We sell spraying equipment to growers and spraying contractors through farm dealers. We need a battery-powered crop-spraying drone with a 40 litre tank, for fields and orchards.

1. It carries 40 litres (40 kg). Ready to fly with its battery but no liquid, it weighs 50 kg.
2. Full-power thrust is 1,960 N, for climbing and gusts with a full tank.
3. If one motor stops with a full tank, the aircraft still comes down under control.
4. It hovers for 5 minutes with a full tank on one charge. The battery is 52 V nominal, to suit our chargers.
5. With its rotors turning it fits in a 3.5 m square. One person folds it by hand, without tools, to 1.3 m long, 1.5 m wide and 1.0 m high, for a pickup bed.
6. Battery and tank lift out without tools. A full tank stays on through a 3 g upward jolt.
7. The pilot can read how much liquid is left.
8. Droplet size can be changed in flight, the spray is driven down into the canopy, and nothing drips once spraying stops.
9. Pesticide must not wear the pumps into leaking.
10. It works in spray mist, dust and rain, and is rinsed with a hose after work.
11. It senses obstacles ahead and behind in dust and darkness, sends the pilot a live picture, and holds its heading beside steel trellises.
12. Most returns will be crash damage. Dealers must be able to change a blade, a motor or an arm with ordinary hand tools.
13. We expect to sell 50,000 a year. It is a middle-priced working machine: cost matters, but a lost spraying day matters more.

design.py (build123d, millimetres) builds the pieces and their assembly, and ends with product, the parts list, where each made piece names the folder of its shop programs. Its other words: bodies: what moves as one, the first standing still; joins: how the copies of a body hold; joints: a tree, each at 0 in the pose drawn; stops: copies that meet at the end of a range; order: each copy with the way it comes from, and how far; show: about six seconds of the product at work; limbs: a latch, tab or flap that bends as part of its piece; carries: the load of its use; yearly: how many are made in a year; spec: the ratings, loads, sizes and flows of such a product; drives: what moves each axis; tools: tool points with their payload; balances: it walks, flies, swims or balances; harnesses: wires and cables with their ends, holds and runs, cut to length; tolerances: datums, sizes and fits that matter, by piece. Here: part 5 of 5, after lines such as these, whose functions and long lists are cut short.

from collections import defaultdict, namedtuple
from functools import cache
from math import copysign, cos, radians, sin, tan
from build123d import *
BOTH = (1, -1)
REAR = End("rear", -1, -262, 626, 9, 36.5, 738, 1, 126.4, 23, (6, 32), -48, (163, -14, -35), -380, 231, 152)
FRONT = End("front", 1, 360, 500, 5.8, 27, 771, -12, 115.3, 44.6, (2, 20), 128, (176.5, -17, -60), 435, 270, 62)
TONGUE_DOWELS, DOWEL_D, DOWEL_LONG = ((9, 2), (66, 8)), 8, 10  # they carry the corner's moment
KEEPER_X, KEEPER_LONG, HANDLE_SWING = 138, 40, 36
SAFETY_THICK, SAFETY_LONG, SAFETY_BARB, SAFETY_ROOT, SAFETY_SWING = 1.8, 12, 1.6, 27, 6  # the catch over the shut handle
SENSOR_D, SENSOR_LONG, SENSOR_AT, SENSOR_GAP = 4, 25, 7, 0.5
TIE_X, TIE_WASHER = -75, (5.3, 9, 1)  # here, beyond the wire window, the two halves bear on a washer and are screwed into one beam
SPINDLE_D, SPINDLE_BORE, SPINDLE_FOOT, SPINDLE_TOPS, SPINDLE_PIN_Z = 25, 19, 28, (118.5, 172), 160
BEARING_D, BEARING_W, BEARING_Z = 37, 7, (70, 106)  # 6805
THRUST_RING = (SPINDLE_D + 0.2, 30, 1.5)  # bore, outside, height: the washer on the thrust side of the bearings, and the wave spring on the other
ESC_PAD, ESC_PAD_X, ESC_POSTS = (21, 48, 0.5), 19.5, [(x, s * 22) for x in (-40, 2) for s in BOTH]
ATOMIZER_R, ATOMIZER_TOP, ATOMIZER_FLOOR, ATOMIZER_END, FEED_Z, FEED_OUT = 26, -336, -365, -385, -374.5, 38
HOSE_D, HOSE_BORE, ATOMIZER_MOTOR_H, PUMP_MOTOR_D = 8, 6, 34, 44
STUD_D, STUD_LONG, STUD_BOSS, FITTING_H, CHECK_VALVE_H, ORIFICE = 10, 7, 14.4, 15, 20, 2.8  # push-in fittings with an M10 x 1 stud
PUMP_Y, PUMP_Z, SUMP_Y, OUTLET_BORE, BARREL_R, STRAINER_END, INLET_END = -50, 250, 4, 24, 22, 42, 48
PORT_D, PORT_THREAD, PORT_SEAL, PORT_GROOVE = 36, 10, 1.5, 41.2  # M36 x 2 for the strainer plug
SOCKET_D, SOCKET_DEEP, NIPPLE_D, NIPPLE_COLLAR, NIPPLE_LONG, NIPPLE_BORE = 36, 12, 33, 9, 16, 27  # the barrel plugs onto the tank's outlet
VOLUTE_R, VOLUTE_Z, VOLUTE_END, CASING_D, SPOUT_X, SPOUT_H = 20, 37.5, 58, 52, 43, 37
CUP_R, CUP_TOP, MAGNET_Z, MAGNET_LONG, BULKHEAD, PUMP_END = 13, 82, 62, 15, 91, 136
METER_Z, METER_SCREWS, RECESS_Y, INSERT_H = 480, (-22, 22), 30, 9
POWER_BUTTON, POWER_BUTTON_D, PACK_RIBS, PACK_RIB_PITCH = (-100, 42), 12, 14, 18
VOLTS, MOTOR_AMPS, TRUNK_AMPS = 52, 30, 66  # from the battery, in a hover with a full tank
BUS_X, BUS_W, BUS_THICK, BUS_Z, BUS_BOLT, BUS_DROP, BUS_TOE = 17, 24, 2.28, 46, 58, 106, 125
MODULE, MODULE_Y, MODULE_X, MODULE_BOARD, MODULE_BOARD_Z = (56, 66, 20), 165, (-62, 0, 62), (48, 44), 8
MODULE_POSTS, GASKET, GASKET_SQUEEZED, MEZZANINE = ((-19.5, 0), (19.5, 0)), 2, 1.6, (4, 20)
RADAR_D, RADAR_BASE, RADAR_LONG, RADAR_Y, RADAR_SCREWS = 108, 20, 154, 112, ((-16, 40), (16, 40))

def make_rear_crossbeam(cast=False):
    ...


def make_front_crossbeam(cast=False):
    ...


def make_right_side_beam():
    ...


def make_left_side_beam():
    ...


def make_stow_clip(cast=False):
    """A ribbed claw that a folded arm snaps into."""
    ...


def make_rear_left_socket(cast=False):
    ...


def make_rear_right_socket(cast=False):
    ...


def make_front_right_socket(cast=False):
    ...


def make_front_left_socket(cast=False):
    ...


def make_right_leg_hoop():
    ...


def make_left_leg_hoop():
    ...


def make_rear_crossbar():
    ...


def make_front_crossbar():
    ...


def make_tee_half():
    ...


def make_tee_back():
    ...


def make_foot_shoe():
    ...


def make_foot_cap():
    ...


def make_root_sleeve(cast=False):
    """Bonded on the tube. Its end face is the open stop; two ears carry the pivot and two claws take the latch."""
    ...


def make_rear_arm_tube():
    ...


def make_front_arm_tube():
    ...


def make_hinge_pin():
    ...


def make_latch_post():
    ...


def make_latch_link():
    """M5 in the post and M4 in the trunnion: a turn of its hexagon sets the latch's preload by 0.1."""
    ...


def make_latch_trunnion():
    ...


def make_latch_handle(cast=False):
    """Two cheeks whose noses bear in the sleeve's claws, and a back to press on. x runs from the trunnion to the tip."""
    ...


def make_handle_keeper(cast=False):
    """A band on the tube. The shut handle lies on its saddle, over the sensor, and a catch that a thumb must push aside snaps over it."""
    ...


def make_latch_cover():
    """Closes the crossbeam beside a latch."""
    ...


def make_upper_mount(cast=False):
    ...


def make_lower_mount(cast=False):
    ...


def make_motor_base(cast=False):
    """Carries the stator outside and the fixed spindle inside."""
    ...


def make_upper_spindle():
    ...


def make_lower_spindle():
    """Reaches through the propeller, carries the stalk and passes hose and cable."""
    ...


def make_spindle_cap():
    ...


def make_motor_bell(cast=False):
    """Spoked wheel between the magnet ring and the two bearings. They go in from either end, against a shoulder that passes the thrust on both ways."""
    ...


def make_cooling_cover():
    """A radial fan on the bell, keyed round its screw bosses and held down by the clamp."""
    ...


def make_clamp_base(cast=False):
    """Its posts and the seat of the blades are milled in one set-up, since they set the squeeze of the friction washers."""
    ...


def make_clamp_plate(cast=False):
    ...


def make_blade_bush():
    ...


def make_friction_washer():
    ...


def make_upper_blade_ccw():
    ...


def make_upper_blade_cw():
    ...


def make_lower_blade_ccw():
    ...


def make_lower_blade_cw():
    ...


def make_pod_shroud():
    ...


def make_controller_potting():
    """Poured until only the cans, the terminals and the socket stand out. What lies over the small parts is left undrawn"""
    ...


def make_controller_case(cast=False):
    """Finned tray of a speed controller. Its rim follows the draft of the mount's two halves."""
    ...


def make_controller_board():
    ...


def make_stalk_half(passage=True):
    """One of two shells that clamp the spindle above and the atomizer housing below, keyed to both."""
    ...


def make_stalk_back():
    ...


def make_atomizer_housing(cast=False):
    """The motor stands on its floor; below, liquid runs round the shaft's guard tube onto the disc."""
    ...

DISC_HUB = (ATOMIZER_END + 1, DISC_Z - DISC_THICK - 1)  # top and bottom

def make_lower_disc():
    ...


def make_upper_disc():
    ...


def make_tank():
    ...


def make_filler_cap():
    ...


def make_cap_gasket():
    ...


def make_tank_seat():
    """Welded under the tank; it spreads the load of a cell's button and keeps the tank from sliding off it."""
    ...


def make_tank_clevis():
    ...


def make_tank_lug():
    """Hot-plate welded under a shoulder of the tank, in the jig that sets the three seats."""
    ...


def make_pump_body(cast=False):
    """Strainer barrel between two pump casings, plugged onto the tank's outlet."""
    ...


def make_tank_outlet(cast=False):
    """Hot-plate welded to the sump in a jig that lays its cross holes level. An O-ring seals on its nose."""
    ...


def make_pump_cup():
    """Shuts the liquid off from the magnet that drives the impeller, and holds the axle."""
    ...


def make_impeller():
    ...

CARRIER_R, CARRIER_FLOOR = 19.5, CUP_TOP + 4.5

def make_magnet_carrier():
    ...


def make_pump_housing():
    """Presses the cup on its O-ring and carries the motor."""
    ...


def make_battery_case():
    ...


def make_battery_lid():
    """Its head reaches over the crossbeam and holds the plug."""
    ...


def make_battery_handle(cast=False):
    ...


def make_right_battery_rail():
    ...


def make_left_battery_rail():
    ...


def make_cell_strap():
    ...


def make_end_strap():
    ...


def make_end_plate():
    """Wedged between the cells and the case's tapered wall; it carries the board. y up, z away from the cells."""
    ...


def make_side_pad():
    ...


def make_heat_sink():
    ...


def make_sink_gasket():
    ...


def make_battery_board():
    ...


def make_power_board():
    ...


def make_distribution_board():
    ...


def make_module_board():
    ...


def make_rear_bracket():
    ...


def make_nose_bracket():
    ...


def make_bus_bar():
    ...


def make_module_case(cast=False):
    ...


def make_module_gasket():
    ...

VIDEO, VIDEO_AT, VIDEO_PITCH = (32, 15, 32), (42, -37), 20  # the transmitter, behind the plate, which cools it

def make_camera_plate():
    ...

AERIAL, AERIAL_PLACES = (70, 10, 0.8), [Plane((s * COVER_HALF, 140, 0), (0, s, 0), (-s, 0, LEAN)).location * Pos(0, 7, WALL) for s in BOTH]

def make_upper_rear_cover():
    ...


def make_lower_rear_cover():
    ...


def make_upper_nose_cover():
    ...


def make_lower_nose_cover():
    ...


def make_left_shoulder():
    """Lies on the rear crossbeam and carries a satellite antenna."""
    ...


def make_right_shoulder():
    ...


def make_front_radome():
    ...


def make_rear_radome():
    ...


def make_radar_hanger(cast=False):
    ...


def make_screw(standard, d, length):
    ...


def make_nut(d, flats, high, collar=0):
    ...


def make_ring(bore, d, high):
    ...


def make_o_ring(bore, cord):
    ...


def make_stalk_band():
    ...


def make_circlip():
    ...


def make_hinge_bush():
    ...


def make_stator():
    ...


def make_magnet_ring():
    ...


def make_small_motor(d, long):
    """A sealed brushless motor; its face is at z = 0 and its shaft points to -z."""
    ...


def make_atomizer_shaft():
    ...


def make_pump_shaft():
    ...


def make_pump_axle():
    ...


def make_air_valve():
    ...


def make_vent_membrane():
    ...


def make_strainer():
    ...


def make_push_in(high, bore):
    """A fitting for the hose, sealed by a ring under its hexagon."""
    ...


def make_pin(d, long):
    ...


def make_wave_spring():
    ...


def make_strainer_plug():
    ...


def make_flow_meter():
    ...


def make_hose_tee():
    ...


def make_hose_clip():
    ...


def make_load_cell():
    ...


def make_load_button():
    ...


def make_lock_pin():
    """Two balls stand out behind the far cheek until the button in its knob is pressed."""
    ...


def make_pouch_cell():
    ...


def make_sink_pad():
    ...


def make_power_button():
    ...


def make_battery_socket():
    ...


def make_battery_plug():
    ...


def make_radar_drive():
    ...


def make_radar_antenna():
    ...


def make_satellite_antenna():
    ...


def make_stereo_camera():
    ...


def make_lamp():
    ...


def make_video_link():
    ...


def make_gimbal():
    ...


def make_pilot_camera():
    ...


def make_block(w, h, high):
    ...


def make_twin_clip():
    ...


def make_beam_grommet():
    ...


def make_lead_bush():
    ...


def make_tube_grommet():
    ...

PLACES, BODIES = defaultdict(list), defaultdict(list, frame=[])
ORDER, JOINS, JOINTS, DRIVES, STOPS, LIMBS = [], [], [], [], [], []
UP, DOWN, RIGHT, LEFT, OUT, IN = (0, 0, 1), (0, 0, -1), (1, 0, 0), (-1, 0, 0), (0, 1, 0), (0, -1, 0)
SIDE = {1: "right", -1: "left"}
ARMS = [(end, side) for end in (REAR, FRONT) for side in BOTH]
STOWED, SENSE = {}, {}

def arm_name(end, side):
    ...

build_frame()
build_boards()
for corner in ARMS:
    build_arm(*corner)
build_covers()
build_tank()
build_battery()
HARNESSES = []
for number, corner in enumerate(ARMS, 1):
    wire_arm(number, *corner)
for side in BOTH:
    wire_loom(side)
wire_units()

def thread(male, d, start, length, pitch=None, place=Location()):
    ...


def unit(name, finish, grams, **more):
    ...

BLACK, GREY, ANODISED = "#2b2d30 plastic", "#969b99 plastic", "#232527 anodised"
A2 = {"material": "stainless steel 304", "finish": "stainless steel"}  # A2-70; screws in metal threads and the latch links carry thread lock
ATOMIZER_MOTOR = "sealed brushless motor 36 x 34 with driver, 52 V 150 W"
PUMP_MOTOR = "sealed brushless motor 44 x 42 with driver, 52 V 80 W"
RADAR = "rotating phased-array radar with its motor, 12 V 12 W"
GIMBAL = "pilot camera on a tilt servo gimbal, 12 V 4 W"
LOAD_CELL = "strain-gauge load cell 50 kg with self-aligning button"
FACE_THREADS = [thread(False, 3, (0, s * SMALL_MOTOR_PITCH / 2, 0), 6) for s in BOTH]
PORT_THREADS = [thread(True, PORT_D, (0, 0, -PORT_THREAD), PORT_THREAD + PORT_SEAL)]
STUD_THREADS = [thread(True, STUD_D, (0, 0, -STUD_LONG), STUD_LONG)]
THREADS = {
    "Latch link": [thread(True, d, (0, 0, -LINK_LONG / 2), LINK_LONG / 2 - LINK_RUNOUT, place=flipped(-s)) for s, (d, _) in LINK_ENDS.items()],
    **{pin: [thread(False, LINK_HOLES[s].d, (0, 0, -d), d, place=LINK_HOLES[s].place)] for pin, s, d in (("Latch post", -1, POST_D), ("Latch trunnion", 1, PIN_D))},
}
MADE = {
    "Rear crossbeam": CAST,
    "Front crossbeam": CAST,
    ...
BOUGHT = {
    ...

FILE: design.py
    "Circlip": unit("circlip DIN 471 25 x 1.2, stainless", "stainless steel", 2),
    "Hinge bush": unit("flanged PTFE-lined bronze bush 12 x 14 x 12", "brass", 5, material="phosphor bronze"),
    "Thrust washer": unit("support washer 25 x 30 x 1.5", "stainless steel", 2.5, material="stainless steel 304"),
    "Tie washer": unit("washer ISO 7092 M5", "stainless steel", 0.3, material="stainless steel 304"),
    "Wave spring": unit("wave spring washer 25 x 30, 2.8 free, 60 N at 1.5", "stainless steel", 0.7, material="stainless spring steel 301"),
    "Dowel": unit("dowel pin ISO 8734 8 m6 x 10", "stainless steel", 4, material="stainless steel 420"),
    "Thermal pad": unit("self-adhesive insulating thermal pad 0.5 mm, 6 W/mK", "grey rubber", 1.5, material="silicone"),
    "Sink pad": unit("insulating thermal strip 0.5 mm, 6 W/mK", "grey rubber", 3, material="silicone"),
    "Controller potting": unit("silicone potting compound", "black rubber", 26, material="silicone"),
    "Power button": unit("sealed 12 mm push button with gauge light", BLACK, 8, threads=[thread(True, POWER_BUTTON_D, (0, 0, -11), 11, 1.75)]),
    "Video link": unit("sealed digital HD video transmitter 5.8 GHz, 25 Mbit/s, 12 V 6 W", "aluminium", 32, threads=[thread(False, 3, (s * VIDEO_PITCH / 2, 0, 0), 6) for s in BOTH]),
    "Video aerial": unit("self-adhesive 5.8 GHz strip antenna with coax lead", BLACK, 2),
    "Tube grommet": unit("split two-hole cable grommet 47", "black rubber", 20, material="rubber EPDM"),
    "Stalk band": unit("open-ended ear clamp band 32 x 7", "blackened steel", 4, material="stainless steel 304", flexible=True),
    "Air valve": unit("snap-in duckbill air inlet valve for an 8 mm hole, bore 5", "black rubber", 1, material="rubber FKM"),
    "Vent membrane": unit("self-adhesive ePTFE pressure vent 7.6 x 3.3, IP67", "white plastic", 0.02),
    "Aerial": unit("self-adhesive 868 MHz strip antenna with coax lead", BLACK, 2),
    "Lead bush": unit("cable bush 6 x 8", "black rubber", 1, material="rubber EPDM"),
    "Beam grommet": unit("split cable grommet for a 19 x 44 opening", "black rubber", 3, material="rubber EPDM"),
    "Twin cable clip": unit("twin cable clamp 2 x 14", BLACK, 7, material="PA6"),
    "Atomizer motor": unit(ATOMIZER_MOTOR, "black paint", 123, threads=FACE_THREADS),
    "Atomizer shaft": unit(ATOMIZER_MOTOR, "stainless steel", 17, threads=[thread(True, 5, (0, 0, DISC_HUB[1] - ATOMIZER_FLOOR - 8), 12)]),
    "Pump motor": unit(PUMP_MOTOR, "black paint", 186, threads=FACE_THREADS),
    "Pump shaft": unit(PUMP_MOTOR, "stainless steel", 9),
    "Inner magnet": unit("magnetic coupling 24 x 39, sealed magnet rings", "dark grey plastic", 36),
    "Outer magnet": unit("magnetic coupling 24 x 39, sealed magnet rings", "nickel", 50),
    "Pump axle": unit("headed pin 4 x 39, ground, with knurled end", "stainless steel", 4, material="stainless steel 316"),
    "Pump O-ring": {"bought": "ORING 40x2", "material": "rubber FKM"},
    "Port O-ring": {"bought": "ORING 36x2", "material": "rubber FKM"},
    "Strainer": unit("line strainer element 33 x 64, 50 mesh", "stainless steel", 14),
    "Outlet O-ring": {"bought": "ORING 33x2", "material": "rubber FKM"},
    "Hose fitting": unit("push-in fitting for 8 mm hose, M10 x 1 with FKM seal", BLACK, 5, material="PP", threads=STUD_THREADS),
    "Check valve": unit("anti-drip check valve 0.2 bar with 2.8 mm orifice, push-in for 8 mm hose, M10 x 1 with FKM seal", BLACK, 7, material="PP", threads=STUD_THREADS),
    "Strainer plug": unit("threaded plug M36 x 2 with ribbed grip", BLACK, 18, material="PP", threads=PORT_THREADS),
    "Flow meter": unit("two-channel electromagnetic flow meter with two solenoid valves, push-in ports for 8 mm hose and pump sockets, 52 V 10 W", BLACK, 320),
    "Tank insert": unit("weld-on HDPE boss with M4 insert", "#e6d8b0 plastic", 4, material="HDPE", threads=[thread(False, 4, (0, 0, 0), INSERT_H)]),
    "Hose tee": unit("push-in tee for 8 mm hose, with mounting lug", BLACK, 14, material="PP"),
    "Hose clip": unit("hose clip 8, screwed", BLACK, 2, material="PA6"),
    "Load cell": unit(LOAD_CELL, "black paint", 48),
    "Load button": unit(LOAD_CELL, BLACK, 7),
    "Lock pin": unit("self-locking ball-lock pin 8 x 20 with push button, stainless", "stainless steel", 30, material="stainless steel 303"),
    "Pouch cell": unit("lithium pouch cell 3.73 V 30 Ah, 20 C, with foam pad", "aluminium", 765),
    "Battery socket": unit("battery socket, eight blades 3 x 30 that float 2 mm, with guide pins, 60 V 640 A", BLACK, 230, threads=[thread(False, 6, (s * BUS_X, BUS_BOLT, BUS_Z - 8), 8) for s in BOTH]),
    "Battery plug": unit("battery plug for eight blades 3 x 30, 60 V 640 A", BLACK, 160),
    "Board connector": unit("board-to-board connector pair, 2 x 10, 2 mm pitch", BLACK, 2),
    "Latch sensor": unit("sealed inductive sensor 4 x 25, 1 mm range on aluminium, 5 V", "stainless steel", 2),
    "Radar drive": unit(RADAR, "#6f7476 paint", 270, threads=[thread(False, 4, (x, s * y, 0), 8) for x, y in RADAR_SCREWS for s in BOTH]),
    "Radar antenna": unit(RADAR, "green plastic", 160),
    "Satellite antenna": unit("helical RTK antenna, M12 stud", GREY, 30, threads=[thread(True, 12, (0, 0, -10), 10, 1.75)]),
    "Stereo camera": unit("stereo vision unit 12 V 3 W", BLACK, 110, threads=[thread(False, 3, (s * 36, 0, 0), 6) for s in BOTH]),
    "Lamp": unit("LED spot lamp 12 V 5 W", "aluminium", 35, threads=[thread(False, 3, (s * 11, 0, 0), 6) for s in BOTH]),
    "Gimbal": unit(GIMBAL, BLACK, 45, threads=[thread(False, 3, (s * 14, 0, 0), 6) for s in BOTH]),
    "Pilot camera": unit(GIMBAL, "dark grey plastic", 40),
    "Nut M4": {"bought": "ISO10511 M4", **A2},
    "Nut M5": {"bought": "ISO7040 M5", **A2},
    "Thin nut M12": {"bought": "ISO4035 M12", **A2},
    "Button screw M4x8": {"bought": "ISO7380 M4x8", **A2},
    "Button screw M8x10": {"bought": "ISO7380 M8x10", **A2},
    "Button screw M6x10": {"bought": "ISO7380 M6x10", **A2},
    "Button screw M6x16": {"bought": "ISO7380 M6x16", **A2},
    "Button screw M6x22": {"bought": "ISO7380 M6x22", **A2},
    "Button screw M8x12": {"bought": "ISO7380 M8x12", **A2},
    "Screw M3x6": {"bought": "ISO4762 M3x6", **A2},
    "Screw M3x8": {"bought": "ISO4762 M3x8", **A2},
    "Screw M3x12": {"bought": "ISO4762 M3x12", **A2},
    "Screw M4x12": {"bought": "ISO4762 M4x12", **A2},
    "Screw M4x16": {"bought": "ISO4762 M4x16", **A2},
    "Screw M4x30": {"bought": "ISO4762 M4x30", **A2},
    "Screw M4x40": {"bought": "ISO4762 M4x40", **A2},
    "Screw M5x10": {"bought": "ISO4762 M5x10", **A2},
    "Screw M5x12": {"bought": "ISO4762 M5x12", **A2},
    "Screw M5x25": {"bought": "ISO4762 M5x25", **A2},
    "Tapping screw 3.5x9.5": {"bought": "TAPPING 3.5x9.5", **A2},
    "Tapping screw 3.5x13": {"bought": "TAPPING 3.5x13", **A2},
}
PIECES = {name: {"folder": name.lower().replace(" ", "_"), "material": material, "finish": finish} for name, (material, finish) in MADE.items()}
for piece, threads in THREADS.items():
    PIECES[piece]["threads"] = threads

ARM_NAMES = [arm_name(*corner) for corner in ARMS]
SPRAYING = {**{rotor: 1080 * sense for rotor, sense in SENSE.items()}, **{f"{name} atomizer": 2880 for name in ARM_NAMES},
            "left pump": 2160, "right pump": 2160, "front radar": 720, "rear radar": 720, "camera tilt": 90}
SHOW = [{"move": SPRAYING, "seconds": 3.5, "steady": True},
        {"move": {"camera tilt": 0, **{joint: at + SPRAYING.get(joint, 0) for stowed in STOWED.values() for joint, at in stowed.items()},
                  **{f"{name} catch": SAFETY_SWING for name in ARM_NAMES}}, "seconds": 0.7},
        {"move": {f"{name} handle": HANDLE_SWING for name in ARM_NAMES}, "seconds": 0.2},
        {"move": {f"{arm_name(end, side)} link": end.swing for end, side in ARMS}, "seconds": 0.2},
        {"move": {f"{name} {part}": 0 for name in ARM_NAMES for part in ("handle", "catch")}, "seconds": 0.2},
        *[{"move": {f"{arm_name(end, side)} arm": end.fold for side in BOTH}, "seconds": 1} for end in (FRONT, REAR)]]
FLOWS = [{"of": "water", "bar": 1, "in": [0, PUMP_Y + INLET_END, PUMP_Z], "out": [s * SPOUT_X, PUMP_Y, PUMP_Z + SPOUT_H - 4], "bore": 4} for s in BOTH]

if __name__ == "__main__":
    assembly = Compound(children=[
        *[place * make_rear_crossbeam() for place in PLACES["Rear crossbeam"]],  # Rear crossbeam
        *[place * make_front_crossbeam() for place in PLACES["Front crossbeam"]],  # Front crossbeam
        *[place * make_right_side_beam() for place in PLACES["Right side beam"]],  # Right side beam
        *[place * make_left_side_beam() for place in PLACES["Left side beam"]],  # Left side beam
        *[place * make_stow_clip() for place in PLACES["Stow clip"]],  # Stow clip
        *[place * make_rear_right_socket() for place in PLACES["Rear right socket"]],  # Rear right socket
        *[place * make_rear_left_socket() for place in PLACES["Rear left socket"]],  # Rear left socket
        *[place * make_front_right_socket() for place in PLACES["Front right socket"]],  # Front right socket
        *[place * make_front_left_socket() for place in PLACES["Front left socket"]],  # Front left socket
        *[place * make_right_leg_hoop() for place in PLACES["Right leg hoop"]],  # Right leg hoop
        *[place * make_left_leg_hoop() for place in PLACES["Left leg hoop"]],  # Left leg hoop
        *[place * make_rear_crossbar() for place in PLACES["Rear crossbar"]],  # Rear crossbar
        *[place * make_front_crossbar() for place in PLACES["Front crossbar"]],  # Front crossbar
        *[place * make_tee_half() for place in PLACES["Tee half"]],  # Tee half
        *[place * make_tee_back() for place in PLACES["Tee back"]],  # Tee back
        *[place * make_foot_shoe() for place in PLACES["Foot shoe"]],  # Foot shoe
        *[place * make_foot_cap() for place in PLACES["Foot cap"]],  # Foot cap
        *[place * make_root_sleeve() for place in PLACES["Root sleeve"]],  # Root sleeve
        *[place * make_rear_arm_tube() for place in PLACES["Rear arm tube"]],  # Rear arm tube
        *[place * make_front_arm_tube() for place in PLACES["Front arm tube"]],  # Front arm tube
        *[place * make_hinge_pin() for place in PLACES["Hinge pin"]],  # Hinge pin
        *[place * make_latch_post() for place in PLACES["Latch post"]],  # Latch post
        *[place * make_latch_link() for place in PLACES["Latch link"]],  # Latch link
        *[place * make_latch_trunnion() for place in PLACES["Latch trunnion"]],  # Latch trunnion
        *[place * make_latch_handle() for place in PLACES["Latch handle"]],  # Latch handle
        *[place * make_handle_keeper() for place in PLACES["Handle keeper"]],  # Handle keeper
        *[place * make_latch_cover() for place in PLACES["Latch cover"]],  # Latch cover
        *[place * make_upper_mount() for place in PLACES["Upper mount"]],  # Upper mount
        *[place * make_lower_mount() for place in PLACES["Lower mount"]],  # Lower mount
        *[place * make_motor_base() for place in PLACES["Motor base"]],  # Motor base
        *[place * make_upper_spindle() for place in PLACES["Upper spindle"]],  # Upper spindle
        *[place * make_lower_spindle() for place in PLACES["Lower spindle"]],  # Lower spindle
        *[place * make_spindle_cap() for place in PLACES["Spindle cap"]],  # Spindle cap
        *[place * make_motor_bell() for place in PLACES["Motor bell"]],  # Motor bell
        *[place * make_cooling_cover() for place in PLACES["Cooling cover"]],  # Cooling cover
        *[place * make_clamp_base() for place in PLACES["Clamp base"]],  # Clamp base
        *[place * make_clamp_plate() for place in PLACES["Clamp plate"]],  # Clamp plate
        *[place * make_blade_bush() for place in PLACES["Blade bush"]],  # Blade bush
        *[place * make_friction_washer() for place in PLACES["Friction washer"]],  # Friction washer
        *[place * make_upper_blade_ccw() for place in PLACES["Upper blade CCW"]],  # Upper blade CCW
        *[place * make_upper_blade_cw() for place in PLACES["Upper blade CW"]],  # Upper blade CW
        *[place * make_lower_blade_ccw() for place in PLACES["Lower blade CCW"]],  # Lower blade CCW
        *[place * make_lower_blade_cw() for place in PLACES["Lower blade CW"]],  # Lower blade CW
        *[place * make_pod_shroud() for place in PLACES["Pod shroud"]],  # Pod shroud
        *[place * make_controller_case() for place in PLACES["Controller case"]],  # Controller case
        *[place * make_controller_board() for place in PLACES["Controller board"]],  # Controller board
        *[place * make_stalk_half() for place in PLACES["Stalk half"]],  # Stalk half
        *[place * make_stalk_back() for place in PLACES["Stalk back"]],  # Stalk back
        *[place * make_atomizer_housing() for place in PLACES["Atomizer housing"]],  # Atomizer housing
        *[place * make_lower_disc() for place in PLACES["Lower disc"]],  # Lower disc
        *[place * make_upper_disc() for place in PLACES["Upper disc"]],  # Upper disc
        *[place * make_tank() for place in PLACES["Tank"]],  # Tank
        *[place * make_filler_cap() for place in PLACES["Filler cap"]],  # Filler cap
        *[place * make_cap_gasket() for place in PLACES["Cap gasket"]],  # Cap gasket
        *[place * make_tank_seat() for place in PLACES["Tank seat"]],  # Tank seat
        *[place * make_tank_lug() for place in PLACES["Tank lug"]],  # Tank lug
        *[place * make_tank_clevis() for place in PLACES["Tank clevis"]],  # Tank clevis
        *[place * make_pump_body() for place in PLACES["Pump body"]],  # Pump body
        *[place * make_pump_cup() for place in PLACES["Pump cup"]],  # Pump cup
        *[place * make_impeller() for place in PLACES["Impeller"]],  # Impeller
        *[place * make_magnet_carrier() for place in PLACES["Magnet carrier"]],  # Magnet carrier
        *[place * make_pump_housing() for place in PLACES["Pump housing"]],  # Pump housing
        *[place * make_battery_case() for place in PLACES["Battery case"]],  # Battery case
        *[place * make_battery_lid() for place in PLACES["Battery lid"]],  # Battery lid
        *[place * make_battery_handle() for place in PLACES["Battery handle"]],  # Battery handle
        *[place * make_right_battery_rail() for place in PLACES["Right battery rail"]],  # Right battery rail
        *[place * make_left_battery_rail() for place in PLACES["Left battery rail"]],  # Left battery rail
        *[place * make_battery_board() for place in PLACES["Battery board"]],  # Battery board
        *[place * make_end_plate() for place in PLACES["End plate"]],  # End plate
        *[place * make_side_pad() for place in PLACES["Side pad"]],  # Side pad
        *[place * make_cell_strap() for place in PLACES["Cell strap"]],  # Cell strap
        *[place * make_end_strap() for place in PLACES["End strap"]],  # End strap
        *[place * make_heat_sink() for place in PLACES["Heat sink"]],  # Heat sink
        *[place * make_sink_gasket() for place in PLACES["Sink gasket"]],  # Sink gasket
        *[place * make_power_board() for place in PLACES["Power board"]],  # Power board
        *[place * make_distribution_board() for place in PLACES["Distribution board"]],  # Distribution board
        *[place * make_module_board() for place in PLACES["Spray board"]],  # Spray board
        *[place * make_module_board() for place in PLACES["Avionics board"]],  # Avionics board
        *[place * make_module_board() for place in PLACES["Radio board"]],  # Radio board
        *[place * make_rear_bracket() for place in PLACES["Rear bracket"]],  # Rear bracket
        *[place * make_nose_bracket() for place in PLACES["Nose bracket"]],  # Nose bracket
        *[place * make_bus_bar() for place in PLACES["Bus bar"]],  # Bus bar
        *[place * make_module_case() for place in PLACES["Module case"]],  # Module case
        *[place * make_module_gasket() for place in PLACES["Module gasket"]],  # Module gasket
        *[place * make_camera_plate() for place in PLACES["Camera plate"]],  # Camera plate
        *[place * make_upper_rear_cover() for place in PLACES["Upper rear cover"]],  # Upper rear cover
        *[place * make_lower_rear_cover() for place in PLACES["Lower rear cover"]],  # Lower rear cover
        *[place * make_upper_nose_cover() for place in PLACES["Upper nose cover"]],  # Upper nose cover
        *[place * make_lower_nose_cover() for place in PLACES["Lower nose cover"]],  # Lower nose cover
        *[place * make_left_shoulder() for place in PLACES["Left shoulder"]],  # Left shoulder
        *[place * make_right_shoulder() for place in PLACES["Right shoulder"]],  # Right shoulder
        *[place * make_front_radome() for place in PLACES["Front radome"]],  # Front radome
        *[place * make_rear_radome() for place in PLACES["Rear radome"]],  # Rear radome
        *[place * make_radar_hanger() for place in PLACES["Radar hanger"]],  # Radar hanger
        *[place * make_stator() for place in PLACES["Stator"]],  # Stator
        *[place * make_magnet_ring() for place in PLACES["Magnet ring"]],  # Magnet ring
        *[place * make_ring(SPINDLE_D, 28.8, BEARING_W) for place in PLACES["Bearing inner ring"]],  # Bearing inner ring
        *[place * make_ring(29.3, BEARING_D, BEARING_W) for place in PLACES["Bearing outer ring"]],  # Bearing outer ring
        *[place * make_circlip() for place in PLACES["Circlip"]],  # Circlip
        *[place * make_hinge_bush() for place in PLACES["Hinge bush"]],  # Hinge bush
        *[place * make_wave_spring() for place in PLACES["Wave spring"]],  # Wave spring
        *[place * make_sink_pad() for place in PLACES["Sink pad"]],  # Sink pad
        *[place * make_controller_potting() for place in PLACES["Controller potting"]],  # Controller potting
        *[place * make_power_button() for place in PLACES["Power button"]],  # Power button
        *[place * make_video_link() for place in PLACES["Video link"]],  # Video link
        *[place * make_ring(*THRUST_RING) for place in PLACES["Thrust washer"]],  # Thrust washer
        *[place * make_ring(*TIE_WASHER) for place in PLACES["Tie washer"]],  # Tie washer
        *[place * make_pin(DOWEL_D + 0.015, DOWEL_LONG) for place in PLACES["Dowel"]],  # Dowel

        *[place * make_block(*ESC_PAD) for place in PLACES["Thermal pad"]],  # Thermal pad
        *[place * make_pin(SENSOR_D, SENSOR_LONG) for place in PLACES["Latch sensor"]],  # Latch sensor
        *[place * make_block(*AERIAL) for place in PLACES["Video aerial"]],  # Video aerial
        *[place * make_o_ring(NIPPLE_D, 2) for place in PLACES["Outlet O-ring"]],  # Outlet O-ring
        *[place * make_push_in(FITTING_H, HOSE_BORE) for place in PLACES["Hose fitting"]],  # Hose fitting
        *[place * make_push_in(CHECK_VALVE_H, ORIFICE) for place in PLACES["Check valve"]],  # Check valve
        *[place * make_tube_grommet() for place in PLACES["Tube grommet"]],  # Tube grommet
        *[place * make_stalk_band() for place in PLACES["Stalk band"]],  # Stalk band
        *[place * make_air_valve() for place in PLACES["Air valve"]],  # Air valve
        *[place * make_vent_membrane() for place in PLACES["Vent membrane"]],  # Vent membrane
        *[place * make_block(*AERIAL) for place in PLACES["Aerial"]],  # Aerial
        *[place * make_lead_bush() for place in PLACES["Lead bush"]],  # Lead bush
        *[place * make_beam_grommet() for place in PLACES["Beam grommet"]],  # Beam grommet
        *[place * make_twin_clip() for place in PLACES["Twin cable clip"]],  # Twin cable clip
        *[place * make_small_motor(36, ATOMIZER_MOTOR_H) for place in PLACES["Atomizer motor"]],  # Atomizer motor
        *[place * make_atomizer_shaft() for place in PLACES["Atomizer shaft"]],  # Atomizer shaft
        *[place * make_small_motor(PUMP_MOTOR_D, PUMP_END - BULKHEAD - 2.5) for place in PLACES["Pump motor"]],  # Pump motor
        *[place * make_pump_shaft() for place in PLACES["Pump shaft"]],  # Pump shaft
        *[place * make_ring(10.1, 24, MAGNET_LONG) for place in PLACES["Inner magnet"]],  # Inner magnet
        *[place * make_ring(30.4, 2 * CARRIER_R, MAGNET_LONG) for place in PLACES["Outer magnet"]],  # Outer magnet
        *[place * make_pump_axle() for place in PLACES["Pump axle"]],  # Pump axle
        *[place * make_o_ring(40, 2) for place in PLACES["Pump O-ring"]],  # Pump O-ring
        *[place * make_o_ring(PORT_D, 2) for place in PLACES["Port O-ring"]],  # Port O-ring
        *[place * make_strainer() for place in PLACES["Strainer"]],  # Strainer
        *[place * make_tank_outlet() for place in PLACES["Tank outlet"]],  # Tank outlet
        *[place * make_strainer_plug() for place in PLACES["Strainer plug"]],  # Strainer plug
        *[place * make_flow_meter() for place in PLACES["Flow meter"]],  # Flow meter
        *[place * make_ring(4, 18, INSERT_H) for place in PLACES["Tank insert"]],  # Tank insert
        *[place * make_hose_tee() for place in PLACES["Hose tee"]],  # Hose tee
        *[place * make_hose_clip() for place in PLACES["Hose clip"]],  # Hose clip
        *[place * make_load_cell() for place in PLACES["Load cell"]],  # Load cell
        *[place * make_load_button() for place in PLACES["Load button"]],  # Load button
        *[place * make_lock_pin() for place in PLACES["Lock pin"]],  # Lock pin
        *[place * make_pouch_cell() for place in PLACES["Pouch cell"]],  # Pouch cell
        *[place * make_battery_socket() for place in PLACES["Battery socket"]],  # Battery socket
        *[place * make_battery_plug() for place in PLACES["Battery plug"]],  # Battery plug
        *[place * make_block(*MEZZANINE, MODULE_BOARD_Z + GASKET_SQUEEZED) for place in PLACES["Board connector"]],  # Board connector
        *[place * make_radar_drive() for place in PLACES["Radar drive"]],  # Radar drive
        *[place * make_radar_antenna() for place in PLACES["Radar antenna"]],  # Radar antenna
        *[place * make_satellite_antenna() for place in PLACES["Satellite antenna"]],  # Satellite antenna
        *[place * make_stereo_camera() for place in PLACES["Stereo camera"]],  # Stereo camera
        *[place * make_lamp() for place in PLACES["Lamp"]],  # Lamp
        *[place * make_gimbal() for place in PLACES["Gimbal"]],  # Gimbal
        *[place * make_pilot_camera() for place in PLACES["Pilot camera"]],  # Pilot camera
        *[place * make_nut(4, 7, 3.2, 1.8) for place in PLACES["Nut M4"]],  # Nut M4
        *[place * make_nut(5, 8, 4.7, 1.5) for place in PLACES["Nut M5"]],  # Nut M5
        *[place * make_nut(12, 18, 6) for place in PLACES["Thin nut M12"]],  # Thin nut M12
        *[place * make_screw("ISO7380", 4, 8) for place in PLACES["Button screw M4x8"]],  # Button screw M4x8
        *[place * make_screw("ISO7380", 8, 10) for place in PLACES["Button screw M8x10"]],  # Button screw M8x10
        *[place * make_screw("ISO7380", 6, 10) for place in PLACES["Button screw M6x10"]],  # Button screw M6x10
        *[place * make_screw("ISO7380", 6, 16) for place in PLACES["Button screw M6x16"]],  # Button screw M6x16
        *[place * make_screw("ISO7380", 6, 22) for place in PLACES["Button screw M6x22"]],  # Button screw M6x22
        *[place * make_screw("ISO7380", 8, 12) for place in PLACES["Button screw M8x12"]],  # Button screw M8x12
        *[place * make_screw("ISO4762", 3, 6) for place in PLACES["Screw M3x6"]],  # Screw M3x6
        *[place * make_screw("ISO4762", 3, 8) for place in PLACES["Screw M3x8"]],  # Screw M3x8
        *[place * make_screw("ISO4762", 3, 12) for place in PLACES["Screw M3x12"]],  # Screw M3x12
        *[place * make_screw("ISO4762", 4, 12) for place in PLACES["Screw M4x12"]],  # Screw M4x12
        *[place * make_screw("ISO4762", 4, 16) for place in PLACES["Screw M4x16"]],  # Screw M4x16
        *[place * make_screw("ISO4762", 4, 30) for place in PLACES["Screw M4x30"]],  # Screw M4x30
        *[place * make_screw("ISO4762", 4, 40) for place in PLACES["Screw M4x40"]],  # Screw M4x40
        *[place * make_screw("ISO4762", 5, 10) for place in PLACES["Screw M5x10"]],  # Screw M5x10
        *[place * make_screw("ISO4762", 5, 12) for place in PLACES["Screw M5x12"]],  # Screw M5x12
        *[place * make_screw("ISO4762", 5, 25) for place in PLACES["Screw M5x25"]],  # Screw M5x25
        *[place * make_screw("TAPPING", 3.5, 9.5) for place in PLACES["Tapping screw 3.5x9.5"]],  # Tapping screw 3.5x9.5
        *[place * make_screw("TAPPING", 3.5, 13) for place in PLACES["Tapping screw 3.5x13"]],  # Tapping screw 3.5x13
    ])

product = {
    "name": "Coaxial crop-spraying drone, 40 litres",
    "yearly": 50000,
    "pieces": {**PIECES, **BOUGHT},
    "bodies": BODIES,
    "joins": JOINS,
    "joints": JOINTS,
    "stops": STOPS,
    "limbs": LIMBS,
    "drives": DRIVES,
    "tools": [{"on": "Tank-1", "at": [0, 140, 540], "payload_kg": 40}],
    "carries": [{"on": ["Tank-1"], "newtons": 392}],
    "balances": True,
    "tolerances": {"together": [[f"{end.name.title()} crossbeam", f"{SIDE[side].title()} side beam"] for end, side in ARMS]},
    "harnesses": HARNESSES,
    "order": ORDER,
    "show": SHOW,
    "spec": {"grams": 50000, "volts": VOLTS, "flows": FLOWS,
             "loads": [{"on": "Upper mount-1", "newtons": 490, "way": UP}]},  # the thrust of one arm at full power
}
